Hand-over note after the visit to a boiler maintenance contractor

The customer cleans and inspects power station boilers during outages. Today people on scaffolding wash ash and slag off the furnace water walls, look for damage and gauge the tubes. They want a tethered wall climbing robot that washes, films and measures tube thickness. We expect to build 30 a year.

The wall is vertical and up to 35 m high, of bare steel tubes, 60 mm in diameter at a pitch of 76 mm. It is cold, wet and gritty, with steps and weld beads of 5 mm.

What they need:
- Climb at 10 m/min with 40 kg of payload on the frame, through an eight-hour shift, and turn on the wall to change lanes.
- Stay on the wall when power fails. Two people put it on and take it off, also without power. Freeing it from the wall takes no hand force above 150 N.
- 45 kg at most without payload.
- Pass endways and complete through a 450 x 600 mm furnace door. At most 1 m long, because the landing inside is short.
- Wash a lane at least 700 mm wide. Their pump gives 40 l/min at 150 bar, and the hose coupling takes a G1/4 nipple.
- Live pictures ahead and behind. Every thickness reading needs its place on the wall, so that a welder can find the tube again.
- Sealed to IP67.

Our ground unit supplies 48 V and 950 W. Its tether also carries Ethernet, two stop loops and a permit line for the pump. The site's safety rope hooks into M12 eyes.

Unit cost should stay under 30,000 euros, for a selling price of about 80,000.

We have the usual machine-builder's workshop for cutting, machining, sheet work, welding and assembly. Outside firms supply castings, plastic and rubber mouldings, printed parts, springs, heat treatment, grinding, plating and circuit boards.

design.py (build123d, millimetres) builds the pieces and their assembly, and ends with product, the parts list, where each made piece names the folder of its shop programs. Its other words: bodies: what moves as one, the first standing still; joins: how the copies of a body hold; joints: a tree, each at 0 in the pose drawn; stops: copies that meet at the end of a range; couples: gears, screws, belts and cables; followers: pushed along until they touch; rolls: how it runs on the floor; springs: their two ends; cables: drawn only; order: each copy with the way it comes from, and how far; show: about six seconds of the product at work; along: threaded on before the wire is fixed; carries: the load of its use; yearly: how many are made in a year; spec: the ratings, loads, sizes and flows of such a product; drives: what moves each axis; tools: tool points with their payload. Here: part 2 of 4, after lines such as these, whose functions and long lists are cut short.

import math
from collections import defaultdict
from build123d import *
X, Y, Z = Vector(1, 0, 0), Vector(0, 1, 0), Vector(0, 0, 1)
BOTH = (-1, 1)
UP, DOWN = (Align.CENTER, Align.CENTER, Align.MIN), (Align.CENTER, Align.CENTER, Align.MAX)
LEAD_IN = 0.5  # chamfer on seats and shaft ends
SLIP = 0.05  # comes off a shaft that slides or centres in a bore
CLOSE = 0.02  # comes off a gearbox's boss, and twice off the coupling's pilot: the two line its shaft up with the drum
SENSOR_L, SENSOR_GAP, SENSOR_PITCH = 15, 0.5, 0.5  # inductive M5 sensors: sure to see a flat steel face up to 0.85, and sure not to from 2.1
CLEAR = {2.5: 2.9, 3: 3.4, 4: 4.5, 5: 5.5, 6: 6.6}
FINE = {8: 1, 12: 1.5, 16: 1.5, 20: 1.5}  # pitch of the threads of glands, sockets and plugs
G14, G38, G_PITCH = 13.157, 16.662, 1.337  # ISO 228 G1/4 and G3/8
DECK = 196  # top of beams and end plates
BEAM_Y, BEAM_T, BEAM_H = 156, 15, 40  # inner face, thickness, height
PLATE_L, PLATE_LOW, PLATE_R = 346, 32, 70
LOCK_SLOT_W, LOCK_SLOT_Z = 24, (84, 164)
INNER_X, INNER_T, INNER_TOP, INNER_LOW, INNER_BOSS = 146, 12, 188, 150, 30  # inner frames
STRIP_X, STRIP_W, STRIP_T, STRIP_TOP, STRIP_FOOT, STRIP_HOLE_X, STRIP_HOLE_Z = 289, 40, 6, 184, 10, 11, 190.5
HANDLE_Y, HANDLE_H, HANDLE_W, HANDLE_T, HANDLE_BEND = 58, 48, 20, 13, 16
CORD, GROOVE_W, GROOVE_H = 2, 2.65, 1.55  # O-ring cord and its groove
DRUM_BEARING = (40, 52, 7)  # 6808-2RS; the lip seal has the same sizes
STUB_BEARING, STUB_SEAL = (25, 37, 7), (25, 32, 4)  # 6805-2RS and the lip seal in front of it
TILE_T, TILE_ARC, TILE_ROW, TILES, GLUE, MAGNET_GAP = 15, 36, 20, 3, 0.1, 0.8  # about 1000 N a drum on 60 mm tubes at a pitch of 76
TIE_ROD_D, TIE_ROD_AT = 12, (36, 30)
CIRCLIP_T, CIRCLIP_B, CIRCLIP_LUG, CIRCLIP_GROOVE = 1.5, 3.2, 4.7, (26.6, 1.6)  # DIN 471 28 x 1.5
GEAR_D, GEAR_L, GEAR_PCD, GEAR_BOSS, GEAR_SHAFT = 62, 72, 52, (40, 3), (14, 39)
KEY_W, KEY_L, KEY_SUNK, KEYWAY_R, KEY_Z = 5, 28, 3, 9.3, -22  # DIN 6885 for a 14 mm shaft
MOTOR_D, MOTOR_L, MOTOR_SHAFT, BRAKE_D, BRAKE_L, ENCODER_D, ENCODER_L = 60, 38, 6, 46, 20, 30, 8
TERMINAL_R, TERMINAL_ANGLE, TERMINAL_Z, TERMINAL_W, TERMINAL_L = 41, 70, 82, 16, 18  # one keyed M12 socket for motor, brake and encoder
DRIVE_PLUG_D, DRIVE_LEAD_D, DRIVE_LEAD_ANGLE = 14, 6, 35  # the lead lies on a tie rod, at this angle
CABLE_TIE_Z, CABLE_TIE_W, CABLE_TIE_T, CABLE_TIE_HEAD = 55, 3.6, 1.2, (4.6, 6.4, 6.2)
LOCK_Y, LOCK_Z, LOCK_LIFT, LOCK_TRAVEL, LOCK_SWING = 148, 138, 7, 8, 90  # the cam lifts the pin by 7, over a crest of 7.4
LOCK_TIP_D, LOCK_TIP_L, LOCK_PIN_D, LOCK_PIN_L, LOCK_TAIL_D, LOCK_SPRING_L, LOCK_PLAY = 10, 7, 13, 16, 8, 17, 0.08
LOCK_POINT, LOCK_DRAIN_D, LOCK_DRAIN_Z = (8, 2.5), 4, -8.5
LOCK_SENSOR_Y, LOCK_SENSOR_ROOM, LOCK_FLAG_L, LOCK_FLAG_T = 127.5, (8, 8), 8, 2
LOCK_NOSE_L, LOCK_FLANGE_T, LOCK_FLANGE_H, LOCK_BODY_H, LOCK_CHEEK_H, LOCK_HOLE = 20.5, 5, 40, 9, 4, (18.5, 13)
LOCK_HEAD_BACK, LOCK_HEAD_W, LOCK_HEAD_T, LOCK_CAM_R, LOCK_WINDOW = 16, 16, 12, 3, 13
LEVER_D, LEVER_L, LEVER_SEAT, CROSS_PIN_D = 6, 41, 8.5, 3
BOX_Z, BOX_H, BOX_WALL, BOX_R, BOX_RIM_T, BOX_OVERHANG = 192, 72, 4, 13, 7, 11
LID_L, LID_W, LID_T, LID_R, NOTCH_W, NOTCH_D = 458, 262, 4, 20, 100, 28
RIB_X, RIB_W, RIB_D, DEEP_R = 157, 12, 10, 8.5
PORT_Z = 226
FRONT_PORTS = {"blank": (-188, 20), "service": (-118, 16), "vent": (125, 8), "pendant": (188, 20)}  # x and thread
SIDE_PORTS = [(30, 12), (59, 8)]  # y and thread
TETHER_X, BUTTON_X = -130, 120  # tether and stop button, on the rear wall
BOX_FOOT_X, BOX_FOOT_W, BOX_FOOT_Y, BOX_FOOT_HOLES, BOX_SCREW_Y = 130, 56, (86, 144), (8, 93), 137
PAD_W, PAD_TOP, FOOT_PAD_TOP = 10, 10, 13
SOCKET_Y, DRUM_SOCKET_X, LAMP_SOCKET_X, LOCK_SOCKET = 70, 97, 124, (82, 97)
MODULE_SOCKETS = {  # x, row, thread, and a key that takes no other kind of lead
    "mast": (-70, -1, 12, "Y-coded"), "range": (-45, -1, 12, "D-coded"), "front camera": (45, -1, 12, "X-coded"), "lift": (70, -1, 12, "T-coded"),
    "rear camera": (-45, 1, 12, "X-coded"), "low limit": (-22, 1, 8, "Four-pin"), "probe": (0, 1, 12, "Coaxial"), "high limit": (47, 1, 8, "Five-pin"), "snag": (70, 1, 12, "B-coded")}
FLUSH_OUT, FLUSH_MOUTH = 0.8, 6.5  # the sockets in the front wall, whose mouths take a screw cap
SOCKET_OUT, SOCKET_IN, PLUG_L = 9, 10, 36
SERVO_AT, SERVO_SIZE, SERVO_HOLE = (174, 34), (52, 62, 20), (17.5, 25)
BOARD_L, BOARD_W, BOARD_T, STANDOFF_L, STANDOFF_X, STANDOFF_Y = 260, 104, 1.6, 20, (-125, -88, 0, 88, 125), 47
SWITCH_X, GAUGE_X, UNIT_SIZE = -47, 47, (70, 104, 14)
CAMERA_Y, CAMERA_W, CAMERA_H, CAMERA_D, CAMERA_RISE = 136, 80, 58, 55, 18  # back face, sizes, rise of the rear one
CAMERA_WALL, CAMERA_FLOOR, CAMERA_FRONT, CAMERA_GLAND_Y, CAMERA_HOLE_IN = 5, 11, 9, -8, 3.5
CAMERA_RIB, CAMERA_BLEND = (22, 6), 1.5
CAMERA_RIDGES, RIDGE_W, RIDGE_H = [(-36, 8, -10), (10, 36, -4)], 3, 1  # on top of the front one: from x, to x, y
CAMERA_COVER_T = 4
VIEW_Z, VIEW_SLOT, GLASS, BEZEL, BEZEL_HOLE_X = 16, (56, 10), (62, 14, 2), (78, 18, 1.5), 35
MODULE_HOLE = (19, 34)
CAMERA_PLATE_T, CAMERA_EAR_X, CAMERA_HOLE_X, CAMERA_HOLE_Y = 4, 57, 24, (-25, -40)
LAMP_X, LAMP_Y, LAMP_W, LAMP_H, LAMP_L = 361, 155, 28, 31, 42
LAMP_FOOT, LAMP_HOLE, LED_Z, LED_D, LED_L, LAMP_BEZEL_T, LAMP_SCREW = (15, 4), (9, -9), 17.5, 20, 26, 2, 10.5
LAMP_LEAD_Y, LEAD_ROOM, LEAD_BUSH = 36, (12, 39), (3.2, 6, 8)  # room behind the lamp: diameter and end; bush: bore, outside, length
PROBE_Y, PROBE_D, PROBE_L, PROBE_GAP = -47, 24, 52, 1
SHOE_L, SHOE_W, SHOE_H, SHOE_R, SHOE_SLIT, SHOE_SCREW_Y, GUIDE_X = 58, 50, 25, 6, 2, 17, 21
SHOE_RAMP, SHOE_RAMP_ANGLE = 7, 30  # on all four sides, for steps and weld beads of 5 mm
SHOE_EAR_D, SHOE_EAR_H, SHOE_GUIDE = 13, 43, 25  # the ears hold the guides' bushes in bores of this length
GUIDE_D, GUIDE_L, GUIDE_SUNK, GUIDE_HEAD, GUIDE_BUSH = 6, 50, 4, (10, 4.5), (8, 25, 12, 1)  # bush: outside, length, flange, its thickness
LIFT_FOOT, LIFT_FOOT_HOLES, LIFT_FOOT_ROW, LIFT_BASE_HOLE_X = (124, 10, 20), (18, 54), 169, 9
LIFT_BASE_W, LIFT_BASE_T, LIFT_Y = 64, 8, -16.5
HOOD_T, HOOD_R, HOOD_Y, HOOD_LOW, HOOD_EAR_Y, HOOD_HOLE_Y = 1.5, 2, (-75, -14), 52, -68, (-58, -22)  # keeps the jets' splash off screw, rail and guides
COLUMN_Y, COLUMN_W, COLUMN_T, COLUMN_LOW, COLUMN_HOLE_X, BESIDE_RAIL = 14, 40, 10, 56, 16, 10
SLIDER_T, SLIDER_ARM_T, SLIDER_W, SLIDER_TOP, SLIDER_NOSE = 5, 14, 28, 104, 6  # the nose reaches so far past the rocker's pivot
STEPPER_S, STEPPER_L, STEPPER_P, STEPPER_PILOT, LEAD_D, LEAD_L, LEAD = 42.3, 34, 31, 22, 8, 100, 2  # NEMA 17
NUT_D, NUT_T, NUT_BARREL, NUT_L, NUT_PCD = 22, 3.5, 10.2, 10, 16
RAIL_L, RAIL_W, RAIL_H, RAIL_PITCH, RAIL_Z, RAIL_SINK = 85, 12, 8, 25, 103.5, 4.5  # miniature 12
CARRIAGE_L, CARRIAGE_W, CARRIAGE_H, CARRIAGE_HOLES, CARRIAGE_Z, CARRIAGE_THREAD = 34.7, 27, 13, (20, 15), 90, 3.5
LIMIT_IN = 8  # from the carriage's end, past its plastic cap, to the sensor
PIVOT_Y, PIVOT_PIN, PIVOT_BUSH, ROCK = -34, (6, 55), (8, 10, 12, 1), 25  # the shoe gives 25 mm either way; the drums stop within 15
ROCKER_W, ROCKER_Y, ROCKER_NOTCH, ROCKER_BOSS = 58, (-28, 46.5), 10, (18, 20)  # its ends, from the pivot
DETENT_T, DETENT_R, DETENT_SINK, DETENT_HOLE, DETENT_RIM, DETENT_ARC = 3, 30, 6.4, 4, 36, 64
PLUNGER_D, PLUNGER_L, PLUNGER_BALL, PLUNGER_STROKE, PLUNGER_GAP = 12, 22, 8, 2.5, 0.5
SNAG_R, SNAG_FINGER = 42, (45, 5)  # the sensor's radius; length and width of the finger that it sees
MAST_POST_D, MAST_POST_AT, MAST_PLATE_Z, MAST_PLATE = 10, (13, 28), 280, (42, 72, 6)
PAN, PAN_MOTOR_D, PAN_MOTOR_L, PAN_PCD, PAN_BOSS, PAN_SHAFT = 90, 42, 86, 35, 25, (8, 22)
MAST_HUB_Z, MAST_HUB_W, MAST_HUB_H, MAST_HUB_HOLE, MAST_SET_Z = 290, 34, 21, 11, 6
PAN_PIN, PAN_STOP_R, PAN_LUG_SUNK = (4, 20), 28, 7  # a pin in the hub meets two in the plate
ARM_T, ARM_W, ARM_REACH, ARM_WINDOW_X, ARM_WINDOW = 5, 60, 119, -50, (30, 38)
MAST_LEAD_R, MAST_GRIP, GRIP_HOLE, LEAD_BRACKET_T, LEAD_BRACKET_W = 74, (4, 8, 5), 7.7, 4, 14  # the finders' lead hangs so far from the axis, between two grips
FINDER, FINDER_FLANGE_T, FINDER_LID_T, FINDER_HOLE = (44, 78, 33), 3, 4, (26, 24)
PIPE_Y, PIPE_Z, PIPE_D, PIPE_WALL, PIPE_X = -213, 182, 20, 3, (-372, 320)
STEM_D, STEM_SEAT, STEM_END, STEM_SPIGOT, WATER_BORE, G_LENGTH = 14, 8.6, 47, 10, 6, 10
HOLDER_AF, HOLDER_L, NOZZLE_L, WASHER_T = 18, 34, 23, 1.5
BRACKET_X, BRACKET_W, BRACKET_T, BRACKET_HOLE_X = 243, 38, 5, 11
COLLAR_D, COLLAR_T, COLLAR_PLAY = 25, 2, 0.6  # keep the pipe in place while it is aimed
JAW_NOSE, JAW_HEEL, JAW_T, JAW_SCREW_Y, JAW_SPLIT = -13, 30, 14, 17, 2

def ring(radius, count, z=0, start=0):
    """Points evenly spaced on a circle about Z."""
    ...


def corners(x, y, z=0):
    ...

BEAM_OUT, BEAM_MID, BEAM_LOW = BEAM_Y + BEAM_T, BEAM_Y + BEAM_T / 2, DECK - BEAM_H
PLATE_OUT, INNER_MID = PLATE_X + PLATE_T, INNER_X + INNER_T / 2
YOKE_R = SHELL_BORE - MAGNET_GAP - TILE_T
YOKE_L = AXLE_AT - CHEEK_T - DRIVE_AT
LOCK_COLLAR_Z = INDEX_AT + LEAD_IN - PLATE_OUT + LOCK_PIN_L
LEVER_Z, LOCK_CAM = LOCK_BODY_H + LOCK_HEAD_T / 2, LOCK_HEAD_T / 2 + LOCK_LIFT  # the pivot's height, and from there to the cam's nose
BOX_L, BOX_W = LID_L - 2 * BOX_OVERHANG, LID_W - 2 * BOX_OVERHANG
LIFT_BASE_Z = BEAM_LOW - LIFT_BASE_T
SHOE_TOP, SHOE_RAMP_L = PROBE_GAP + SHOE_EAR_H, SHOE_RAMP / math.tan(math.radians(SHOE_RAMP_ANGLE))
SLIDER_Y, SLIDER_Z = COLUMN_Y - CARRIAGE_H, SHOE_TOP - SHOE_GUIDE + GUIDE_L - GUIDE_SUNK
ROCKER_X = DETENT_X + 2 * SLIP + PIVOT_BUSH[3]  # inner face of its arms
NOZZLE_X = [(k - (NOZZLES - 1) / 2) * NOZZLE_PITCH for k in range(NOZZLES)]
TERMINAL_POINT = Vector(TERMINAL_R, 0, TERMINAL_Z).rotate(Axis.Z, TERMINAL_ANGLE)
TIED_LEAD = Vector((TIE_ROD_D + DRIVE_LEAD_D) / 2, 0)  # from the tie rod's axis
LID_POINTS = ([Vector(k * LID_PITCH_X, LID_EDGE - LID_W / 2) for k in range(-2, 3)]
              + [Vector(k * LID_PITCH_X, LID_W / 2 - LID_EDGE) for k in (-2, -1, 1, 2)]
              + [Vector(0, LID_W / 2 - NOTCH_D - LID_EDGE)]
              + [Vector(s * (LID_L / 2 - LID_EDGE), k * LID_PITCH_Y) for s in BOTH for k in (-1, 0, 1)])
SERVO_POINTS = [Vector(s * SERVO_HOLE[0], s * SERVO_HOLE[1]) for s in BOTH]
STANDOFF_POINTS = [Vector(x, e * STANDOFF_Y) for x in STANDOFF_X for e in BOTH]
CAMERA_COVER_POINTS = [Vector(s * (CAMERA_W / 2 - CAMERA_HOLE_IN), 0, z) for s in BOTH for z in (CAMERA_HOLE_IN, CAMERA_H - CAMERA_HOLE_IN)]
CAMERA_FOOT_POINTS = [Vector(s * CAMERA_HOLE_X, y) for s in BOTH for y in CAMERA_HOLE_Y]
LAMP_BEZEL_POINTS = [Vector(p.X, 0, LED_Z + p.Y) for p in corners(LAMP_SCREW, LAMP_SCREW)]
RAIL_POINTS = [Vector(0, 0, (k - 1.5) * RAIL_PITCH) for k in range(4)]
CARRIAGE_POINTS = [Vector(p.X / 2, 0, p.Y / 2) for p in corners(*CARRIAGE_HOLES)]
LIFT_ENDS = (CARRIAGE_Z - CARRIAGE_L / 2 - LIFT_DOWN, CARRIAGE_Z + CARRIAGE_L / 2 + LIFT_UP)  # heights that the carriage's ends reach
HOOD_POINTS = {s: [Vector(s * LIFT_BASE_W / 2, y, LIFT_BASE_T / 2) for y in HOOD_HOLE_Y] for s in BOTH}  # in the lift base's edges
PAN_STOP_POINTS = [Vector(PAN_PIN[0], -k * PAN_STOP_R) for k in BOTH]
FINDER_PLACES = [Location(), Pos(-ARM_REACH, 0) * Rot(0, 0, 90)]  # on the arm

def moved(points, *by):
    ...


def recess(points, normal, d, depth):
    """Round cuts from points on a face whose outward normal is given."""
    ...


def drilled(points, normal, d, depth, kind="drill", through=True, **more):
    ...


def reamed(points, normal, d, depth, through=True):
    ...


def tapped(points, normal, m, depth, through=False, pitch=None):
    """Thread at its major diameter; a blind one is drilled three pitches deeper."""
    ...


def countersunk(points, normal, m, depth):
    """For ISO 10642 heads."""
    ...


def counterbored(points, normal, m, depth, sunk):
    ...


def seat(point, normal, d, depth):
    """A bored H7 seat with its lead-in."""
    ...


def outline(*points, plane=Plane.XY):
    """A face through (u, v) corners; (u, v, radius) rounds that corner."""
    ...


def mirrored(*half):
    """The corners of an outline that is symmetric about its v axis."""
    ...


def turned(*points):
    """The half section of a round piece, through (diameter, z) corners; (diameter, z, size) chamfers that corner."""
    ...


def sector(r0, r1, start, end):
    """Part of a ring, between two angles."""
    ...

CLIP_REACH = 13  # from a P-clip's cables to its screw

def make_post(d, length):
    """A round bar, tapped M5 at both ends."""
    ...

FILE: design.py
# ---------------------------------------------------------------- swivel locks
# Their origin lies on the end plate's outer face, on the pin's axis; the lever points to -X.


def make_lock_housing():
    """Its nose fills the end plate's slot, whose flanks take the drive's reaction.

    The cam runs on its top, between two cheeks. The cross holes in the nose drain the pin's bore.
    """
    half, edge, top = LOCK_SLOT_W / 2, PLATE_L / 2 - LOCK_Y, LOCK_BODY_H + LOCK_CHEEK_H
    with BuildPart() as housing:
        extrude(outline((-half, -half, 3), (4, -half, 5), (10, -LOCK_FLANGE_H / 2, 3), (edge, -LOCK_FLANGE_H / 2, 3), (edge, LOCK_FLANGE_H / 2, 3),
                        (10, LOCK_FLANGE_H / 2, 3), (4, half, 5), (-half, half, 3)), LOCK_FLANGE_T)
        with BuildSketch():
            with Locations((LOCK_CAM - half, 0)):
                RectangleRounded(2 * half, 2 * half - 2, 3)
        extrude(amount=top)
        with Locations((0, 0, LOCK_BODY_H)):
            Box(2 * LOCK_CAM, LOCK_HEAD_W + 0.4, LOCK_CHEEK_H, align=UP, mode=Mode.SUBTRACT)
        Cylinder(half - SLIP, LOCK_NOSE_L, align=DOWN)
        mouth = [(0, 0, -LOCK_NOSE_L)]
        reamed(mouth, -Z, LOCK_TAIL_D, LOCK_NOSE_L + LOCK_BODY_H)
        drilled(mouth, -Z, LOCK_SPRING["outer"] + 0.5, LOCK_NOSE_L + LOCK_COLLAR_Z + LOCK_SPRING_L, "flat", False)
        seat(mouth[0], -Z, LOCK_PIN_D, LOCK_NOSE_L + LOCK_COLLAR_Z + LOCK_TRAVEL)
        drilled([(LOCK_HOLE[0], s * LOCK_HOLE[1], LOCK_FLANGE_T) for s in BOTH], Z, CLEAR[5], LOCK_FLANGE_T)
        for k in BOTH:
            drilled([(0, k * half, LOCK_DRAIN_Z)], k * Y, LOCK_DRAIN_D, half - LOCK_PIN_D / 2 + 1)
    return housing.part


def make_lock_pin():
    low, top = LOCK_COLLAR_Z - LOCK_PIN_L, LEVER_Z + LOCK_TAIL_D / 2 + LEAD_IN
    point, tip, body, tail = (d - LOCK_PLAY for d in (LOCK_POINT[0], LOCK_TIP_D, LOCK_PIN_D, LOCK_TAIL_D))
    with BuildPart() as pin:
        revolve(turned((0, low), (point, low, LEAD_IN), (point, low + LOCK_POINT[1]), (tip, low + LOCK_POINT[1], LEAD_IN), (tip, low + LOCK_TIP_L),
                       (body, low + LOCK_TIP_L, 0.3), (body, LOCK_COLLAR_Z, 0.3), (tail, LOCK_COLLAR_Z), (tail, top, LEAD_IN), (0, top)))
        drilled([(0, LOCK_TAIL_D / 2, LEVER_Z)], Y, CROSS_PIN_D + 0.1, LOCK_TAIL_D)
    return pin.part


def make_lock_head():
    """A forked cam; its origin lies on the pivot. Swung outward, it draws the pin straight out with five times the hand's force.

    Past its crest it stands on its nose. The floors of its two pockets meet the pin there, and end its swing.
    The flag under the lever lies 0.5 over the sensor when the pin is home, and 3.5 over it when the magnets are parked.
    """
    half, fork, depth = LOCK_HEAD_T / 2, LOCK_TAIL_D + 0.1, (LOCK_HEAD_T + LOCK_TAIL_D) / 2
    flag = [(-LOCK_HEAD_BACK, LOCK_FLAG_T - half), (-LOCK_HEAD_BACK - LOCK_FLAG_L, LOCK_FLAG_T - half), (-LOCK_HEAD_BACK - LOCK_FLAG_L, -half)]
    with BuildPart() as head:
        extrude(outline(*flag, (LOCK_CAM, -half, LOCK_CAM_R), (LOCK_CAM, half), (-LOCK_HEAD_BACK, half), plane=Plane.XZ), LOCK_HEAD_W / 2, both=True)
        with BuildSketch(Plane.XY.offset(half)):
            RectangleRounded(LOCK_WINDOW, fork, 3.2)
        extrude(amount=-depth, mode=Mode.SUBTRACT)
        with BuildSketch(Plane.XY.offset(-half)):
            SlotCenterPoint((LOCK_CAM / 2, 0), (0, 0), fork)
        extrude(amount=depth, mode=Mode.SUBTRACT)
        reamed([(-LOCK_HEAD_BACK, 0, 0)], -X, LEVER_D, LOCK_HEAD_BACK - LOCK_WINDOW / 2 + 2)
        drilled([(0, LOCK_HEAD_W / 2, 0)], Y, CROSS_PIN_D, LOCK_HEAD_W)
    return head.part


def make_lock_lever():
    """Hardened and tempered; its short end is bonded into the head."""
    end = LEVER_D - SLIP
    with BuildPart() as lever:
        revolve(turned((0, -LEVER_SEAT), (end, -LEVER_SEAT, LEAD_IN), (end, -LEAD_IN), (LEVER_D, 0), (LEVER_D, LEVER_L, 1), (0, LEVER_L)))
    return lever.part


LOCK_SPRING = dict(wire=1, outer=10.5, active_coils=5, free_length=23, fitted_length=LOCK_SPRING_L)
PROBE_SPRING = dict(wire=0.7, outer=10, active_coils=6, free_length=30, fitted_length=SLIDER_Z - SHOE_TOP - GUIDE_BUSH[3])


def make_spring(wire, outer, fitted_length, **_):
    return make_sleeve(outer - 2 * wire, outer, fitted_length)


def make_lock_spring():
    return make_spring(**LOCK_SPRING)


def make_probe_spring():
    return make_spring(**PROBE_SPRING)


# ---------------------------------------------------------------- control box


def lid_outline():
    back = LID_W / 2
    return outline(*mirrored((LID_L / 2, -back, LID_R), (LID_L / 2, back, LID_R), (NOTCH_W / 2, back, 6), (NOTCH_W / 2, back - NOTCH_D, DEEP_R)))


def wall_outline(inset=0):
    """The outside of the box's wall, or a line that far inside it."""
    x, y, r, notch = BOX_L / 2 - inset, BOX_W / 2 - inset, BOX_R - inset, NOTCH_W / 2 + BOX_OVERHANG + inset
    return outline(*mirrored((x, -y, r), (x, y, r), (notch, y, r), (notch, y - NOTCH_D, DEEP_R + inset)))


SEAL_INSET = 0.8  # of the lid seal's middle line
FLOOR_SOCKETS = {**{name: (x, row * SOCKET_Y, m, kind) for name, (x, row, m, kind) in MODULE_SOCKETS.items()},
                 **{("lock", s, e): (s * LOCK_SOCKET[0], e * LOCK_SOCKET[1], 8, "Three-pin") for s in BOTH for e in BOTH},
                 **{("lamp", s, e): (s * LAMP_SOCKET_X, e * SOCKET_Y, 12, "Signal") for s in BOTH for e in BOTH},
                 **{("drum", s, e): (s * DRUM_SOCKET_X, e * SOCKET_Y, 16, "Drum") for s in BOTH for e in BOTH}}  # x, y, thread, kind
BOX_FOOT_POINTS = [Vector(s * BOX_FOOT_HOLES[0], BOX_FOOT_HOLES[1]) for s in BOTH]


def make_control_box():
    """Milled from one block, so that it is the sealed enclosure; its origin is the middle of its underside."""
    front, port = -BOX_W / 2, PORT_Z - BOX_Z
    with BuildPart() as box:
        extrude(wall_outline(), BOX_H)
        extrude(Pos(0, 0, BOX_H) * lid_outline(), -BOX_RIM_T)
        rib = mirrored((RIB_W / 2, front - RIB_D, 1), (RIB_W / 2, front, DEEP_R), (RIB_W / 2 + DEEP_R + 1, front), (RIB_W / 2 + DEEP_R + 1, front + 1))
        for s in BOTH:
            extrude(Pos(s * RIB_X, 0) * outline(*rib), BOX_H)
        extrude(Pos(0, 0, BOX_WALL) * wall_outline(BOX_WALL), BOX_H, mode=Mode.SUBTRACT)
        with BuildSketch(Plane.XY.offset(BOX_H)):
            add(wall_outline(SEAL_INSET - GROOVE_W / 2))
            add(wall_outline(SEAL_INSET + GROOVE_W / 2), mode=Mode.SUBTRACT)
        extrude(amount=-GROOVE_H, mode=Mode.SUBTRACT)
        with BuildSketch():  # pads for the blind threads of board, drives and feet
            with GridLocations(1, 2 * STANDOFF_Y, 1, 2):
                SlotCenterToCenter(2 * STANDOFF_X[-1], PAD_W)
            with Locations(*[(s * SERVO_AT[0] + k * SERVO_HOLE[0], 0) for s in BOTH for k in BOTH]):
                SlotCenterToCenter(2 * (SERVO_AT[1] + SERVO_HOLE[1]), PAD_W, rotation=90)
        extrude(amount=PAD_TOP)
        with BuildSketch():
            with Locations(*corners(BOX_FOOT_X, BOX_FOOT_HOLES[1])):
                SlotCenterToCenter(2 * BOX_FOOT_HOLES[0], PAD_W)
        extrude(amount=FOOT_PAD_TOP)
        tapped(moved(LID_POINTS, 0, 0, BOX_H), Z, 4, BOX_RIM_T + 2)
        inside = STANDOFF_POINTS + [Vector(x, e * STANDOFF_Y) for x in (SWITCH_X, GAUGE_X) for e in BOTH]
        tapped(moved(inside + [c + p for c in corners(*SERVO_AT) for p in SERVO_POINTS], 0, 0, PAD_TOP), Z, 3, 6)
        tapped([(s * BOX_FOOT_X + p.X, e * p.Y, 0) for s in BOTH for e in BOTH for p in BOX_FOOT_POINTS], -Z, 4, 7.5)
        ports = [((x, y, 0), -Z, m) for x, y, m, _ in FLOOR_SOCKETS.values()] + [((x, front, port), -Y, m) for x, m in FRONT_PORTS.values()]
        ports += [((s * BOX_L / 2, e * y, port), s * X, m) for s in BOTH for e in BOTH for y, m in SIDE_PORTS]
        ports += [((TETHER_X, -front, port), Y, 20), ((BUTTON_X, -front, port), Y, 16)]
        for point, way, m in ports:
            tapped([point], way, m, BOX_WALL, through=True, pitch=FINE[m])
    return box.part


def make_lid():
    with BuildPart() as lid:
        extrude(lid_outline(), LID_T)
        countersunk(moved(LID_POINTS, 0, 0, LID_T), Z, 4, LID_T)
    return lid.part


def make_box_foot():
    """Its origin lies on its top, on the box's middle line."""
    thick, (y0, y1) = BOX_Z - INNER_TOP, BOX_FOOT_Y
    with BuildPart() as foot:
        extrude(outline(*mirrored((BOX_FOOT_W / 2, y0, 3), (BOX_FOOT_W / 2, y1, 3))), -thick)
        countersunk(moved(BOX_FOOT_POINTS, 0, 0, -thick), -Z, 4, thick)
        drilled([(s * (INNER_MID - BOX_FOOT_X), BOX_SCREW_Y, -thick) for s in BOTH], -Z, CLEAR[4], thick)
    return foot.part


def make_main_board():
    with BuildPart() as board:
        Box(BOARD_L, BOARD_W, BOARD_T, align=UP)
        drilled(STANDOFF_POINTS, -Z, 3.2, BOARD_T)
    return board.part


# ---------------------------------------------------------------- cameras and lamps
# A camera's origin is the middle of its housing's lower back edge; it looks to -Y.


def camera_outline(rib=False):
    half = CAMERA_W / 2
    top = [(half, CAMERA_H + CAMERA_RIB[1], 3), (half - CAMERA_RIB[0], CAMERA_H + CAMERA_RIB[1], 2), (half - CAMERA_RIB[0] - 6, CAMERA_H, DEEP_R)] if rib else [(half, CAMERA_H, 3)]
    return outline((-half, 0, 3), (half, 0, 3), *top, (-half, CAMERA_H, 3), plane=Plane.XZ)


def camera_room(outward=0):
    """The room in the housing, or a line that far outside it."""
    half, r = CAMERA_W / 2 - CAMERA_WALL + outward, 10 + outward
    return outline(*mirrored((half, CAMERA_FLOOR - outward, r), (half, CAMERA_H - CAMERA_WALL + outward, r)), plane=Plane.XZ)


def make_camera_housing(rib):
    room = CAMERA_D - CAMERA_FRONT
    with BuildPart() as housing:
        extrude(camera_outline(rib), CAMERA_D)
        fillet(housing.faces().sort_by(Axis.Y)[0].edges(), CAMERA_BLEND)
        for start, end, y in () if rib else CAMERA_RIDGES:
            with BuildSketch(Plane.XY.offset(CAMERA_H)):
                with Locations(((start + end) / 2, y)):
                    SlotOverall(end - start, RIDGE_W)
            extrude(amount=RIDGE_H)
        extrude(camera_room(), room, mode=Mode.SUBTRACT)
        for size, depth in ((VIEW_SLOT, CAMERA_FRONT), ((GLASS[0] + 0.4, GLASS[1] + 0.4), GLASS[2] + GLUE)):
            with BuildSketch(Plane.XZ.offset(CAMERA_D)):
                with Locations((0, VIEW_Z)):
                    SlotOverall(*size)
            extrude(amount=-depth, mode=Mode.SUBTRACT)
        tapped(CAMERA_COVER_POINTS, Y, 3, 8)
        tapped([(s * MODULE_HOLE[0], -room, MODULE_HOLE[1]) for s in BOTH], Y, 3, 5)
        tapped([(s * BEZEL_HOLE_X, -CAMERA_D, VIEW_Z) for s in BOTH], -Y, 2.5, 5.5)
        tapped(CAMERA_FOOT_POINTS, -Z, 4, 7)  # blind, so that the housing stays sealed
        tapped([(0, CAMERA_GLAND_Y, 0)], -Z, 12, CAMERA_FLOOR, through=True, pitch=FINE[12])
    return housing.part


def make_front_camera_housing():
    return make_camera_housing(rib=False)


def make_rear_camera_housing():
    return make_camera_housing(rib=True)


def make_camera_cover():
    """Is screwed down on the housing, metal to metal; the O-ring lies in its groove."""
    with BuildPart() as cover:
        extrude(camera_outline(), -CAMERA_COVER_T)
        extrude(camera_room((CAMERA_WALL + GROOVE_W) / 2) - camera_room((CAMERA_WALL - GROOVE_W) / 2), GROOVE_H, dir=Y, mode=Mode.SUBTRACT)
        drilled(CAMERA_COVER_POINTS, -Y, CLEAR[3], CAMERA_COVER_T)
    return cover.part


def make_camera_bezel():
    with BuildPart() as bezel:
        with BuildSketch(Plane.XZ):
            RectangleRounded(*BEZEL[:2], 5)
            SlotOverall(VIEW_SLOT[0], VIEW_SLOT[1] - 2, mode=Mode.SUBTRACT)
        extrude(amount=BEZEL[2])
        drilled([(s * BEZEL_HOLE_X, 0, 0) for s in BOTH], Y, CLEAR[2.5], BEZEL[2])
    return bezel.part


CAMERA_EARS = [Vector(s * CAMERA_EAR_X, CAMERA_Y - BEAM_MID) for s in BOTH]


def make_camera_plate():
    back, ear, nose = CAMERA_Y - BEAM_Y + 2, CAMERA_Y - BEAM_OUT, CAMERA_HOLE_Y[1] - 8
    with BuildPart() as plate:
        extrude(outline(*mirrored((CAMERA_HOLE_X + 10, nose, 3), (CAMERA_HOLE_X + 14, ear, 3), (CAMERA_EAR_X + 12, ear, 3), (CAMERA_EAR_X + 12, back, 3))), -CAMERA_PLATE_T)
        countersunk(moved(CAMERA_FOOT_POINTS, 0, 0, -CAMERA_PLATE_T), -Z, 4, CAMERA_PLATE_T)
        drilled(moved(CAMERA_EARS, 0, 0, -CAMERA_PLATE_T), -Z, CLEAR[5], CAMERA_PLATE_T)
    return plate.part


def make_lamp_housing():
    """Its origin is the middle of the lower edge of its face; the foot reaches forward onto the beam."""
    reach, thick = LAMP_FOOT
    with BuildPart() as housing:
        extrude(outline((-reach, 0), (LAMP_L, 0), (LAMP_L, LAMP_H), (0, LAMP_H), (0, thick), (-reach, thick), plane=Plane.YZ), LAMP_W / 2, both=True)
        drilled([(0, 0, LED_Z)], -Y, *LEAD_ROOM, "flat", False)
        drilled([(0, 0, LED_Z)], -Y, LED_D, LED_L, "flat", False)
        tapped(LAMP_BEZEL_POINTS, -Y, 2.5, 5)
        drilled([(0, LAMP_LEAD_Y, 0)], -Z, LEAD_BUSH[1], LED_Z - 3, through=False)  # for the lead and its bush
        countersunk([(s * LAMP_HOLE[0], LAMP_HOLE[1], thick) for s in BOTH], Z, 3, thick)
    return housing.part


def make_lamp_bezel():
    with BuildPart() as bezel:
        with BuildSketch(Plane.XZ):
            with Locations((0, LED_Z)):
                RectangleRounded(LAMP_W, 2 * (LAMP_H - LED_Z) - 0.4, 2)
                Circle(LED_D / 2 - 1, mode=Mode.SUBTRACT)
        extrude(amount=LAMP_BEZEL_T)
        drilled(LAMP_BEZEL_POINTS, Y, CLEAR[2.5], LAMP_BEZEL_T)
    return bezel.part


# ---------------------------------------------------------------- probe lift


def make_lift_foot():
    """Its origin lies on the beam's lower inner edge."""
    length, thick, high = LIFT_FOOT
    with BuildPart() as foot:
        Box(length, thick, high, align=(Align.CENTER, Align.MIN, Align.MIN))
        tapped([(s * x, 0, LIFT_FOOT_ROW - BEAM_LOW) for s in BOTH for x in LIFT_FOOT_HOLES], -Y, 5, thick, through=True)
        tapped([(s * LIFT_BASE_HOLE_X, thick / 2, 0) for s in BOTH], -Z, 5, 13.5)
    return foot.part


LIFT_BASE_POINTS = [Vector(s * LIFT_BASE_HOLE_X, LIFT_FOOT[1] / 2 - BEAM_Y) for s in BOTH]
COLUMN_POINTS = [Vector(s * COLUMN_HOLE_X, COLUMN_Y + COLUMN_T / 2) for s in BOTH]


def make_lift_base():
    """Its heel bears under the front beam; its origin lies on its underside, at the robot's middle."""
    with BuildPart() as base:
        extrude(outline(*mirrored((LIFT_BASE_W / 2, -BEAM_OUT, 3), (LIFT_BASE_W / 2, COLUMN_Y + COLUMN_T + 3, 3))), LIFT_BASE_T)
        with BuildSketch():
            with Locations((0, -108)):
                SlotOverall(56, 32, rotation=90)
            with Locations((0, LIFT_Y)):
                Circle(STEPPER_PILOT / 2 + 0.2)
        extrude(amount=LIFT_BASE_T, mode=Mode.SUBTRACT)
        drilled(LIFT_BASE_POINTS, -Z, CLEAR[5], LIFT_BASE_T)
        drilled(COLUMN_POINTS, -Z, CLEAR[4], LIFT_BASE_T)
        drilled(moved(corners(STEPPER_P / 2, STEPPER_P / 2), 0, LIFT_Y), -Z, CLEAR[3], LIFT_BASE_T)
        for s in BOTH:
            tapped(HOOD_POINTS[s], s * X, 3, 8)
    return base.part


HOOD_GAP = 0.5  # under the base


def make_lift_hood():
    """Closed toward the jets and open to the rear, so that it drains; its origin is the lift base's."""
    inner, outer, (front, back) = LIFT_BASE_W / 2, LIFT_BASE_W / 2 + HOOD_T, HOOD_Y
    outside = mirrored((outer, back), (outer, front - HOOD_T, HOOD_R + HOOD_T))[::-1]
    inside = mirrored((inner, back), (inner, front, HOOD_R))
    with BuildPart() as hood:
        extrude(outline(*outside, *inside, plane=Plane.XY.offset(-HOOD_GAP)), HOOD_LOW - LIFT_BASE_Z + HOOD_GAP)
        for s in BOTH:
            with Locations((s * (inner + HOOD_T / 2), back, -HOOD_GAP)):
                Box(HOOD_T, back - HOOD_EAR_Y, LIFT_BASE_T + HOOD_GAP, align=(Align.CENTER, Align.MAX, Align.MIN))
            drilled(HOOD_POINTS[s], -s * X, CLEAR[3], HOOD_T)
    return hood.part


LIFT_PIN_D = 4
LIFT_PIN_POINTS = [Vector(BESIDE_RAIL, 0, z + s * LIFT_PIN_D / 2 - LIFT_BASE_Z) for s, z in zip(BOTH, LIFT_ENDS)]
LIMIT_POINTS = [Vector(-BESIDE_RAIL, 0, z - s * LIMIT_IN - LIFT_BASE_Z) for s, z in zip(BOTH, LIFT_ENDS)]


def make_lift_column():
    """Its origin is the middle of the upper edge of the rail's face"""
    with BuildPart() as column:
        Box(COLUMN_W, COLUMN_T, LIFT_BASE_Z - COLUMN_LOW, align=(Align.CENTER, Align.MIN, Align.MAX))
        tapped(moved(RAIL_POINTS, 0, 0, RAIL_Z - LIFT_BASE_Z), -Y, 3, COLUMN_T, through=True)
        tapped(LIMIT_POINTS, -Y, 5, COLUMN_T, through=True, pitch=SENSOR_PITCH)
        drilled(LIFT_PIN_POINTS, -Y, LIFT_PIN_D, COLUMN_T)
        tapped(moved(COLUMN_POINTS, 0, -COLUMN_Y), Z, 4, 10)
    return column.part


def make_slider():
    """Its origin lies on its underside, on the face that meets the carriage"""
    top, half, screw, pivot = SLIDER_ARM_T, SLIDER_W / 2, LIFT_Y - SLIDER_Y, PIVOT_Y - SLIDER_Y
    with BuildPart() as slider:
        Box(SLIDER_W, SLIDER_NOSE - pivot, top, align=(Align.CENTER, Align.MAX, Align.MIN))
        Box(SLIDER_W, SLIDER_T, SLIDER_TOP - SLIDER_Z, align=(Align.CENTER, Align.MAX, Align.MIN))
        drilled([(0, screw, top)], Z, NUT_BARREL + 0.2, top)
        tapped(moved(ring(NUT_PCD / 2, 4, top, 45), 0, screw), Z, 3, top, through=True)
        reamed([(half, pivot, top / 2)], X, PIVOT_PIN[0], SLIDER_W)
        for s in BOTH:
            tapped([(s * half, screw, top / 2)], s * X, 4, half - NUT_BARREL / 2 + 1, through=True)
        drilled(moved(CARRIAGE_POINTS, 0, 0, CARRIAGE_Z - SLIDER_Z), Y, CLEAR[3], SLIDER_T)
    return slider.part


def make_probe_rocker():
    """Carries the shoe's guides; its origin lies on its pivot. Two ball plungers hold it upright up to 6 N m, which is 105 N on the shoe's face:

    twice the drag over a 5 mm step, and a third of what bends the guides. The corners of the slider's nose end its swing
    """
    (front, back), half, probe, swing = ROCKER_Y, ROCKER_W / 2, PROBE_Y - PIVOT_Y, math.radians(ROCK)
    throat = -SLIDER_NOSE * math.cos(swing) - SLIDER_ARM_T / 2 * math.sin(swing)
    with BuildPart() as rocker:
        with BuildSketch():
            add(outline(*mirrored((half, front, 8), (half, back), (ROCKER_X, back), (ROCKER_X, throat, 2.2))))
            SlotCenterPoint((0, throat), (0, probe), ROCKER_NOTCH, mode=Mode.SUBTRACT)  # for the probe's cable
        extrude(amount=SLIDER_ARM_T / 2, both=True)
        with Locations(*[(s * (half + ROCKER_X) / 2, DETENT_R) for s in BOTH]):
            Box(half - ROCKER_X, *ROCKER_BOSS)
        guides = [(s * GUIDE_X, probe, -SLIDER_ARM_T / 2) for s in BOTH]
        drilled(guides, -Z, GUIDE_D, GUIDE_SUNK, "flat", False)
        tapped(moved(guides, 0, 0, GUIDE_SUNK), -Z, 5, SLIDER_ARM_T - GUIDE_SUNK, through=True)
        for s in BOTH:
            reamed([(s * half, 0)], s * X, PIVOT_BUSH[0], half - ROCKER_X)
            tapped([(s * half, DETENT_R)], s * X, PLUNGER_D, half - ROCKER_X, through=True)
        tapped([(half, SNAG_R)], X, 5, half - ROCKER_X, through=True, pitch=SENSOR_PITCH)
    return rocker.part


def make_detent_plate():
    """Hardened; its origin lies on the pivot. The ball stays on it through the swing, so that the shoe drags the rocker upright when the robot backs off.

    The snag sensor sees its finger only within 5 degrees of upright
    """
    seat_at = (DETENT_R, 0, DETENT_T)
    with BuildPart() as plate:
        with BuildSketch():
            SlotCenterPoint((DETENT_R / 3, 0), (0, 0), 2 * SLIDER_NOSE)
            add(sector(SLIDER_NOSE, DETENT_RIM, -DETENT_ARC / 2, DETENT_ARC / 2))
            Rectangle(*SNAG_FINGER, align=(Align.MIN, Align.CENTER))
        extrude(amount=DETENT_T)
        drilled([(0, 0, DETENT_T)], Z, PIVOT_PIN[0] + 0.2, DETENT_T)
        countersunk([(LIFT_Y - PIVOT_Y, 0, DETENT_T)], Z, 4, DETENT_T)
        drilled([seat_at], Z, DETENT_HOLE, DETENT_T, sink=DETENT_SINK)
        with Locations(seat_at):
            Cone(DETENT_HOLE / 2, DETENT_SINK / 2, (DETENT_SINK - DETENT_HOLE) / 2, align=DOWN, mode=Mode.SUBTRACT)
    return plate.part


SHOE_SCREW_SUNK = 13

def make_probe_shoe():
    """A slit collar round the probe, whose ceramic face is set flush with its sole; its origin lies on the sole, on the probe's axis."""
    half, pinch = SHOE_L / 2, SHOE_L / 2 - SHOE_SLIT / 2
    guides = [Vector(s * GUIDE_X, 0) for s in BOTH]
    with BuildPart() as shoe:
        with BuildSketch():
            RectangleRounded(SHOE_L, SHOE_W, SHOE_R)
            Rectangle(SHOE_SLIT, SHOE_W, align=(Align.CENTER, Align.MIN), mode=Mode.SUBTRACT)
        extrude(amount=SHOE_H)
        with Locations(*guides):
            Cylinder(SHOE_EAR_D / 2, SHOE_EAR_H, align=UP)
        seat((0, 0, SHOE_H), Z, PROBE_D, SHOE_H)
        for edge, plane in ((SHOE_W / 2, Plane.YZ), (half, Plane.XZ)):
            for k in BOTH:
                extrude(outline((k * edge, 0), (k * edge, SHOE_RAMP), (k * (edge - SHOE_RAMP_L), 0), plane=plane), half, both=True, mode=Mode.SUBTRACT)
        reamed(moved(guides, 0, 0, SHOE_EAR_H), Z, GUIDE_BUSH[0], SHOE_GUIDE)
        drilled(guides, -Z, GUIDE_HEAD[0] + 1, SHOE_EAR_H - SHOE_GUIDE, "flat", False)
        counterbored([(half, SHOE_SCREW_Y, SHOE_H / 2)], X, 4, pinch, SHOE_SCREW_SUNK)
        tapped([(-SHOE_SLIT / 2, SHOE_SCREW_Y, SHOE_H / 2)], X, 4, 9.5)
    return shoe.part


# ---------------------------------------------------------------- mast


def make_mast_post():
    return make_post(MAST_POST_D, MAST_PLATE_Z - STRIP_TOP)


def make_mast_plate():
    thick = MAST_PLATE[2]
    with BuildPart() as plate:
        with BuildSketch():
            RectangleRounded(*MAST_PLATE[:2], 7)
            Circle(PAN_BOSS / 2 + 0.2, mode=Mode.SUBTRACT)
        extrude(amount=thick)
        countersunk(corners(*MAST_POST_AT, thick), Z, 5, thick)
        drilled(ring(PAN_PCD / 2, 4, thick, 45), Z, CLEAR[4], thick)
        drilled(moved(PAN_STOP_POINTS, 0, 0, thick), Z, PAN_PIN[0], thick)
    return plate.part


def make_mast_hub():
    with BuildPart() as hub:
        with BuildSketch():
            RectangleRounded(MAST_HUB_W, MAST_HUB_W, 3)
        extrude(amount=MAST_HUB_H)
        reamed([(0, 0, MAST_HUB_H)], Z, PAN_SHAFT[0], MAST_HUB_H)
        tapped(corners(MAST_HUB_HOLE, MAST_HUB_HOLE, MAST_HUB_H), Z, 4, 9.5)
        tapped([(MAST_HUB_W / 2, 0, MAST_SET_Z)], X, 4, MAST_HUB_W / 2 - 3, through=True)  # set screw on the shaft's flat
        drilled([(-MAST_HUB_W / 2, 0, MAST_SET_Z)], -X, PAN_PIN[0], MAST_HUB_W / 2 - 3)
    return hub.part


FINDER_POINTS = [(place * Pos(p)).position for place in FINDER_PLACES for p in corners(*FINDER_HOLE)]


def make_mast_arm():
    half, head, end = ARM_W / 2, FINDER[1] / 2, -ARM_REACH - FINDER[1] / 2
    with BuildPart() as arm:
        extrude(outline((half, -head, 2), (half, head, 2), (-half, head, 2), (-half, half, 4), (end, half, 2), (end, -half, 2), (-half, -half, 4), (-half, -head, 2)), ARM_T)
        with BuildSketch():
            with Locations((ARM_WINDOW_X, 0)):
                RectangleRounded(*ARM_WINDOW, 6)
        extrude(amount=ARM_T, mode=Mode.SUBTRACT)
        countersunk(corners(MAST_HUB_HOLE, MAST_HUB_HOLE, ARM_T), Z, 4, ARM_T)
        tapped(moved(FINDER_POINTS, 0, 0, ARM_T), Z, 3, ARM_T, through=True)
        drilled([(-MAST_LEAD_R, 0, ARM_T)], Z, GRIP_HOLE, ARM_T)
    return arm.part


LEAD_BRACKET_POINTS = [Vector(-MAST_POST_AT[0], e * MAST_POST_AT[1]) for e in BOTH]


def make_lead_bracket():
    """Holds the fixed end of the finders' lead away from the mast; its origin lies on the mast's axis, under the cross strip"""
    with BuildPart() as bracket:
        with BuildSketch():
            SlotCenterPoint((-MAST_POST_AT[0], 0), LEAD_BRACKET_POINTS[1], LEAD_BRACKET_W)
            with Locations((-MAST_LEAD_R, 0)):
                Rectangle(MAST_LEAD_R - MAST_POST_AT[0], LEAD_BRACKET_W, align=(Align.MIN, Align.CENTER))
                Circle(MAST_GRIP[1] + 1)
        extrude(amount=-LEAD_BRACKET_T)
        drilled(LEAD_BRACKET_POINTS, Z, CLEAR[5], LEAD_BRACKET_T)
        drilled([(-MAST_LEAD_R, 0)], Z, GRIP_HOLE, LEAD_BRACKET_T)
    return bracket.part


# ---------------------------------------------------------------- spray bar


def make_spray_pipe():
    """Lies along Z, with the stems' seats toward +X; both ends are tapped G3/8."""
    bore, (start, end) = PIPE_D - 2 * PIPE_WALL, PIPE_X
    with BuildPart() as pipe:
        revolve(turned((bore, start), (PIPE_D, start), (PIPE_D, end), (bore, end)))
        seats = [(PIPE_D / 2, 0, z) for z in NOZZLE_X]
        drilled(seats, X, STEM_D + 0.5, PIPE_D / 2 - STEM_SEAT, "flat", False)
        drilled(seats, X, STEM_SPIGOT, PIPE_D / 2 - 2, through=False)
        for s, z in zip(BOTH, PIPE_X):
            tapped([(0, 0, z)], s * Z, G38, G_LENGTH + 3, pitch=G_PITCH)
    return pipe.part


def make_pipe_collar():
    return make_sleeve(PIPE_D + 0.2, COLLAR_D, COLLAR_T)


STEM_THREAD = (STEM_END + 2.5, STEM_END + G_LENGTH)


def make_stem():
    """Its origin lies on the pipe's axis; it ends in a G1/4 thread."""
    spigot, start = STEM_SPIGOT - 0.1, PIPE_D / 2 - PIPE_WALL
    with BuildPart() as stem:
        revolve(turned((WATER_BORE, start), (spigot, start, 0.3), (spigot, STEM_SEAT), (STEM_D, STEM_SEAT), (STEM_D, STEM_END), (11, STEM_END),
                       (11, STEM_THREAD[0]), (G14, STEM_THREAD[0]), (G14, STEM_THREAD[1], 0.9), (WATER_BORE, STEM_THREAD[1])))
    return stem.part


def make_nozzle_holder():
    """A hexagon socket with a waist, G1/4 at both ends."""
    across, waist, third = HOLDER_AF / math.cos(math.radians(30)), HOLDER_AF - 0.4, HOLDER_L / 3
    with BuildPart() as holder:
        revolve(turned((0, 0), (across, 0, 1.3), (across, third), (waist, third), (waist, 2 * third), (across, 2 * third), (across, HOLDER_L, 1.3), (0, HOLDER_L)))
        with BuildSketch():
            RegularPolygon(HOLDER_AF / 2, 6, major_radius=False)
        extrude(amount=HOLDER_L, mode=Mode.INTERSECT)
        tapped([(0, 0, 0)], -Z, G14, G_LENGTH + 2, pitch=G_PITCH)
        tapped([(0, 0, HOLDER_L)], Z, G14, G_LENGTH + 2, pitch=G_PITCH)
        drilled([(0, 0, 0)], -Z, TAP_G14, HOLDER_L)
    return holder.part


TAP_G14 = round(G14 - G_PITCH, 1)
BRACKET_POINTS = [Vector(s * BRACKET_HOLE_X, -BEAM_MID - PIPE_Y, DECK + BRACKET_T - PIPE_Z) for s in BOTH]


def make_spray_bracket():
    """The clamp's upper jaw; its origin lies on the pipe's axis, and its tongue on the beam."""
    deck, face, back = DECK - PIPE_Z, -BEAM_OUT - PIPE_Y, -BEAM_Y - PIPE_Y
    top = deck + BRACKET_T
    with BuildPart() as bracket:
        with BuildSketch(Plane.YZ):
            add(outline((JAW_NOSE, JAW_SPLIT), (JAW_HEEL, JAW_SPLIT), (face - 2, deck, DEEP_R), (back, deck), (back, top), (JAW_NOSE, top, 14)))
            Circle(PIPE_D / 2, mode=Mode.SUBTRACT)
        extrude(amount=BRACKET_W / 2, both=True)
        tapped([(0, JAW_SCREW_Y, top)], Z, 6, top - JAW_SPLIT, through=True)
        countersunk(BRACKET_POINTS, Z, 5, BRACKET_T)
    return bracket.part


def make_spray_jaw():
    """Rocks on its heel, so that the one screw squeezes the pipe."""
    gap = -1
    with BuildPart() as jaw:
        with BuildSketch(Plane.YZ):
            add(outline((JAW_NOSE, gap), (JAW_NOSE, -JAW_T, 12), (JAW_HEEL, -JAW_T, 2), (JAW_HEEL, JAW_SPLIT), (JAW_HEEL - 3, JAW_SPLIT), (JAW_HEEL - 7, gap, DEEP_R)))
            Circle(PIPE_D / 2, mode=Mode.SUBTRACT)
        extrude(amount=BRACKET_W / 2, both=True)
        drilled([(0, JAW_SCREW_Y, -JAW_T)], -Z, CLEAR[6], JAW_T + gap)
    return jaw.part


# ---------------------------------------------------------------- bought parts

HEADS = {2.5: (4.5, 2), 3: (5.5, 2.5), 4: (7, 3), 5: (8.5, 4), 6: (10, 5)}  # ISO 4762: head and key
SCREWS = {"Cap": "ISO4762", "Countersunk": "ISO10642", "Button": "ISO7380", "Set": "ISO4026"}


def hexagon(across, z=0):
    with BuildSketch(Plane.XY.offset(z)) as sketch:
        RegularPolygon(across / 2, 6, major_radius=False)
    return sketch.sketch


def make_round(*points):
    with BuildPart() as piece:
        revolve(turned(*points))
    return piece.part


def make_sleeve(bore, d, length):
    return make_round((bore, 0), (d, 0), (d, length), (bore, length))


def make_screw(kind, m, length):
    """Its origin lies where the head bears; on the top face of countersunk and set screws."""
    head, key = HEADS[m]
    top, sunk, crown = {"Cap": (m, m / 2, [(m, 0), (head, 0), (head, m, 0.1 * m)]),
                        "Countersunk": (0, 0.45 * m, [(m, -0.62 * m), (2.24 * m, 0)]),
                        "Button": (0.55 * m, 0.4 * m, [(m, 0), (1.9 * m, 0), (1.9 * m, 0.08 * m), (1.5 * m, 0.35 * m), (0.8 * m, 0.55 * m)]),
                        "Set": (0, 0.6 * m, [(m, 0)])}[kind]
    with BuildPart() as screw:
        revolve(turned((0, -length), (m, -length, 0.12 * m), *crown, (0, top)))
        extrude(hexagon(key if kind == "Cap" else 0.5 * m if kind == "Set" else 0.6 * m, top), -sunk, mode=Mode.SUBTRACT)
    return screw.part


def make_nut(m, across, high, collar=0):
    with BuildPart() as nut:
        extrude(hexagon(across), high)
        if collar:
            Cylinder(0.47 * across, collar, align=UP)
        recess([(0, 0, 0)], -Z, m, high + collar)
    return nut.part


def make_pin(d, length):
    return make_round((0, 0), (d, 0, 0.4), (d, length, 0.4), (0, length))


def make_dowel(d, length):
    """ISO 2338 m6, tight in a reamed hole."""
    return make_pin(d + 0.01, length)


def make_spring_pin(d, length):
    """ISO 8752, as it sits in its hole, from z = 0 down."""
    with BuildPart() as pin:
        revolve(turned((0.6 * d, -length), (d, -length, 0.1 * d), (d, 0, 0.1 * d), (0.6 * d, 0)))
        Box(0.12 * d, d, length, align=(Align.CENTER, Align.MAX, Align.MAX), mode=Mode.SUBTRACT)
    return pin.part


def make_circlip():
    inner, gap, lug = CIRCLIP_GROOVE[0] / 2, 4.2, 4
    with BuildPart() as circlip:
        with BuildSketch():
            with Locations((0, 0.2 * CIRCLIP_B)):
                Circle(inner + 0.8 * CIRCLIP_B)
            Rectangle(gap + 2 * lug, inner + CIRCLIP_LUG, align=(Align.CENTER, Align.MAX))
            Circle(inner + CIRCLIP_LUG, mode=Mode.INTERSECT)
            Circle(inner, mode=Mode.SUBTRACT)
            Rectangle(gap, 2 * inner, align=(Align.CENTER, Align.MAX), mode=Mode.SUBTRACT)
            with Locations(*[(s * (gap + lug) / 2, -inner - 2) for s in BOTH]):
                Circle(1, mode=Mode.SUBTRACT)
        extrude(amount=CIRCLIP_T)
    return circlip.part


def make_inner_ring(bore, d, width):
    over = bore + 0.32 * (d - bore)
    return make_round((bore, 0, 0.3), (over, 0), (over, width), (bore, width, 0.3))


def make_outer_ring(bore, d, width):
    """With the balls and their seals."""
    inner, lip = bore + 0.32 * (d - bore) + 0.1, d - 0.32 * (d - bore)
    return make_round((inner, 0.3), (lip, 0.3), (lip, 0), (d, 0, 0.3), (d, width, 0.3), (lip, width), (lip, width - 0.3), (inner, width - 0.3))


def make_lip_seal():
    """Its air side lies on z = 0."""
    bore, d, width = DRUM_BEARING
    return make_round((bore + 3, 0), (d, 0, 0.4), (d, width, 0.4), (d - 2.6, width), (d - 2.6, 2), (bore + 4.6, 2), (bore + 4.6, 6.4), (bore + 2.4, 6.4),
                      (bore, 5), (bore + 2.6, 2), (bore, 0.7), (bore, 0.3))


def make_stub_seal():
    """Its lip looks to +Z, toward the wash."""
    bore, d, width = STUB_SEAL
    return make_round((bore + 1.5, 0), (d, 0, 0.3), (d, width, 0.3), (d - 2, width), (d - 2, 1.2), (bore + 3, 1.2), (bore + 1.4, width - 0.4), (bore, width - 1))


def make_o_ring(groove):
    with BuildPart() as o_ring:
        Torus((groove + CORD) / 2, CORD / 2)
    return o_ring.part


def make_cord(face):
    """An O-ring as it lies along the edge of a face."""
    path = face.outer_wire()
    with BuildPart() as cord:
        with BuildSketch(Plane(origin=path @ 0, z_dir=path % 0)):
            Circle(CORD / 2)
        sweep(path=path)
    return cord.part


def make_lid_seal():
    return make_cord(wall_outline(SEAL_INSET))


def make_camera_gasket():
    return make_cord(camera_room(CAMERA_WALL / 2))


TILE_L = YOKE_L / TILES - 0.2


def make_magnet_tile():
    with BuildPart() as tile:
        extrude(sector(YOKE_R + SLIP, YOKE_R + TILE_T, -90 - TILE_ARC / 2, -90 + TILE_ARC / 2), TILE_L)
    return tile.part


# The drum drive's parts share one origin, on the gearbox's face; the shaft points to -Z.
MOTOR_END, GEAR_STAGE, GEAR_COLLAR = GEAR_L + MOTOR_L, 15, 17
DRIVE_END = MOTOR_END + BRAKE_L + ENCODER_L


def make_gearbox():
    seams = [corner for k in range(4) for z in [14 + k * GEAR_STAGE] for corner in ((GEAR_D, z), (GEAR_D - 1, z + 0.5), (GEAR_D, z + 1))]
    bore, boss = GEAR_COLLAR + 0.1, GEAR_BOSS[0] - CLOSE
    with BuildPart() as gearbox:
        revolve(turned((bore, -GEAR_BOSS[1]), (boss, -GEAR_BOSS[1], LEAD_IN), (boss, 0), (GEAR_D, 0, LEAD_IN), *seams, (GEAR_D, GEAR_L), (MOTOR_SHAFT + 0.1, GEAR_L),
                       (MOTOR_SHAFT + 0.1, 21), (40.2, 21), (40.2, 14), (bore, 14)))
        recess(ring(GEAR_PCD / 2, 4), -Z, 5, 10)
    return gearbox.part


def make_gearbox_shaft():
    d, length = GEAR_SHAFT
    with BuildPart() as shaft:
        revolve(turned((0, -length), (d - 0.02, -length, LEAD_IN), (d - 0.02, -5.5), (GEAR_COLLAR, -5.5), (GEAR_COLLAR, 14.1), (40, 14.1), (40, 20.9), (0, 20.9)))
        with BuildSketch(Plane.YZ.offset(d / 2 - KEY_SUNK)):
            with Locations((0, KEY_Z)):
                SlotOverall(KEY_L, KEY_W, rotation=90)
        extrude(amount=KEY_W, mode=Mode.SUBTRACT)
    return shaft.part


def make_key():
    with BuildPart() as key:
        with BuildSketch():
            SlotOverall(KEY_L, KEY_W)
        extrude(amount=KEY_W)
    return key.part


def make_motor_case():
    """Its socket looks along the gearbox, where a hand has room."""
    bore, room = MOTOR_SHAFT + 0.1, MOTOR_D - 4
    with BuildPart() as case:
        revolve(turned((bore, GEAR_L), (MOTOR_D, GEAR_L), (MOTOR_D, MOTOR_END, 1), (bore, MOTOR_END), (bore, MOTOR_END - 5), (room, MOTOR_END - 5), (room, GEAR_L + 4), (bore, GEAR_L + 4)))
        with BuildSketch(Plane.XY.offset(TERMINAL_Z)):
            with Locations(Rot(0, 0, TERMINAL_ANGLE)):
                SlotCenterPoint((TERMINAL_R / 2, 0), (0, 0), TERMINAL_W)
            Circle(MOTOR_D / 2 - 1, mode=Mode.SUBTRACT)
        extrude(amount=TERMINAL_L)
        with Locations(TERMINAL_POINT):
            Cylinder(6, SOCKET_OUT, align=DOWN)
    return case.part


def make_motor_stator():
    with BuildPart() as stator:
        with Locations((0, 0, GEAR_L + 6)):
            Cylinder(MOTOR_D / 2 - 2, MOTOR_L - 13, align=UP)
            Cylinder(16, MOTOR_L - 13, align=UP, mode=Mode.SUBTRACT)
            with PolarLocations(20, 12):
                Box(9, 1.5, MOTOR_L - 13, align=UP, mode=Mode.SUBTRACT)
    return stator.part


def make_motor_rotor():
    end = DRIVE_END - 2
    return make_round((0, 21), (MOTOR_SHAFT, 21), (MOTOR_SHAFT, GEAR_L + 4.1), (12, GEAR_L + 4.1), (12, GEAR_L + 8), (31, GEAR_L + 8), (31, MOTOR_END - 9),
                      (12, MOTOR_END - 9), (12, MOTOR_END - 5.1), (MOTOR_SHAFT, MOTOR_END - 5.1), (MOTOR_SHAFT, end), (0, end))


def make_brake():
    bore, end = MOTOR_SHAFT + 1, MOTOR_END + BRAKE_L
    return make_round((38, MOTOR_END), (BRAKE_D, MOTOR_END), (BRAKE_D, end, 1), (bore, end), (bore, MOTOR_END + 4.2), (38, MOTOR_END + 4.2))


def make_brake_disc():
    return make_round((MOTOR_SHAFT, MOTOR_END + 0.1), (36, MOTOR_END + 0.1), (36, MOTOR_END + 4.1), (MOTOR_SHAFT, MOTOR_END + 4.1))


def make_encoder():
    start, end = MOTOR_END + BRAKE_L, DRIVE_END
    return make_round((0, end), (0, end - 1.5), (MOTOR_SHAFT + 1, end - 1.5), (MOTOR_SHAFT + 1, start), (ENCODER_D, start), (ENCODER_D, end, 1))


def tied_bundle(outward=0):
    """The line round a tie rod and the lead on it, or one that far outside it."""
    rod, lead = TIE_ROD_D / 2 + outward, DRIVE_LEAD_D / 2 + outward
    slant = math.degrees(math.acos((rod - lead) / TIED_LEAD.X))
    upper, lower = (X.rotate(Axis.Z, k * slant) for k in (1, -1))
    with BuildSketch() as bundle:
        with BuildLine():
            ThreePointArc(upper * rod, -X * rod, lower * rod)
            Line(lower * rod, TIED_LEAD + lower * lead)
            ThreePointArc(*[TIED_LEAD + way * lead for way in (lower, X, upper)])
            Line(TIED_LEAD + upper * lead, upper * rod)
        make_face()
    return bundle.sketch


def make_cable_tie():
    with BuildPart() as tie:
        extrude(tied_bundle(CABLE_TIE_T), CABLE_TIE_W / 2, both=True)
        with Locations((-(TIE_ROD_D + CABLE_TIE_T) / 2, 0)):
            Box(*CABLE_TIE_HEAD, align=(Align.MAX, Align.CENTER, Align.CENTER))
        extrude(tied_bundle(), CABLE_TIE_W, both=True, mode=Mode.SUBTRACT)
    return tie.part


GLAND_L, GLAND_THREAD = 22, 8


def make_gland():
    with BuildPart() as gland:
        revolve(turned((0, -GLAND_THREAD), (12, -GLAND_THREAD), (12, 5.5), (16.8, 5.5), (16.8, 16.5), (12, GLAND_L), (0, GLAND_L)))
        extrude(hexagon(15), 3.5)
        recess([(0, 0, GLAND_L)], Z, 6.6, GLAND_L + GLAND_THREAD)
    return gland.part


def make_handle():
    top = HANDLE_H - HANDLE_T / 2
    with BuildPart() as handle:
        with BuildLine() as path:
            FilletPolyline((-HANDLE_Y, 0), (-HANDLE_Y, top), (HANDLE_Y, top), (HANDLE_Y, 0), radius=HANDLE_BEND)
        with BuildSketch(Plane.XZ):
            with Locations((-HANDLE_Y, 0)):
                RectangleRounded(HANDLE_T, HANDLE_W, 5)
        sweep(path=path.line)
        recess([(e * HANDLE_Y, 0, 0) for e in BOTH], -Y, 6, 12)
    return handle.part


def make_eye_bolt():
    """DIN 580 M12"""
    with BuildPart() as bolt:
        revolve(turned((0, -20.5), (12, -20.5, 1), (12, 0), (30, 0), (30, 4.5), (7, 10), (0, 10)))
        with Locations(Location((0, 0, 26), (90, 0, 0))):
            Torus(21, 6)
    return bolt.part


CLIP_D, CLIP_T, CLIP_GAP = 11, 1, 5
CLIP_H = CLIP_D / 2 + CLIP_T  # of its cables above the seat


def make_cable_clip():
    """The cables run along Y, and are pressed in through its open side; the screw is at +X."""
    with BuildPart() as clip:
        with BuildSketch(Plane.XZ):
            with Locations((0, CLIP_H)):
                Circle(CLIP_H)
            Rectangle(CLIP_REACH + 6, 2 * CLIP_T, align=(Align.MIN, Align.MIN))
            with Locations((0, CLIP_H)):
                Circle(CLIP_D / 2, mode=Mode.SUBTRACT)
                Rectangle(CLIP_D, CLIP_GAP, align=(Align.MAX, Align.CENTER), mode=Mode.SUBTRACT)
        extrude(amount=6, both=True)
        recess([(CLIP_REACH, 0, 0)], -Z, 5.3, 2 * CLIP_T)
    return clip.part


def make_socket(m):
    """A sealed panel socket with a keyed insert; it seats on z = 0 and takes its plug from +Z."""
    with BuildPart() as socket:
        revolve(turned((0, -SOCKET_IN), (m - 3, -SOCKET_IN), (m - 3, -7), (m, -7), (m, 0), (m + 4, 0), (m + 4, 3, 0.4),
                       (m, 3), (m, SOCKET_OUT), (m - 3, SOCKET_OUT), (m - 3, SOCKET_OUT - 1), (0, SOCKET_OUT - 1)))
        recess(ring(m / 5, 4, SOCKET_OUT - 1, 45), Z, 1.2, 4)
    return socket.part


def make_flush_socket(m):
    """It seats on z = 0; its plug or its cap screws into its mouth."""
    floor = FLUSH_OUT - FLUSH_MOUTH
    with BuildPart() as socket:
        revolve(turned((0, -SOCKET_IN), (m - 3, -SOCKET_IN), (m - 3, -7), (m, -7), (m, 0), (m + 4, 0), (m + 4, FLUSH_OUT, 0.4), (m - 4, FLUSH_OUT), (m - 4, floor), (0, floor)))
        recess(ring(m / 5, 4, floor, 45), Z, 1.2, 3)
    return socket.part


def make_plug(m, nut_d=None):
    """Its coupling nut screws onto the socket, and its gland closes on one lead; its origin lies on the socket's end."""
    d = nut_d or m + 3.5
    with BuildPart() as plug:
        revolve(turned((m, -5), (d, -5, 0.4), (d, 8, 0.4), (m + 1, 8), (m + 1, 24), (m / 2 + 2, PLUG_L), (0, PLUG_L), (0, 0), (m, 0)))
    return plug.part
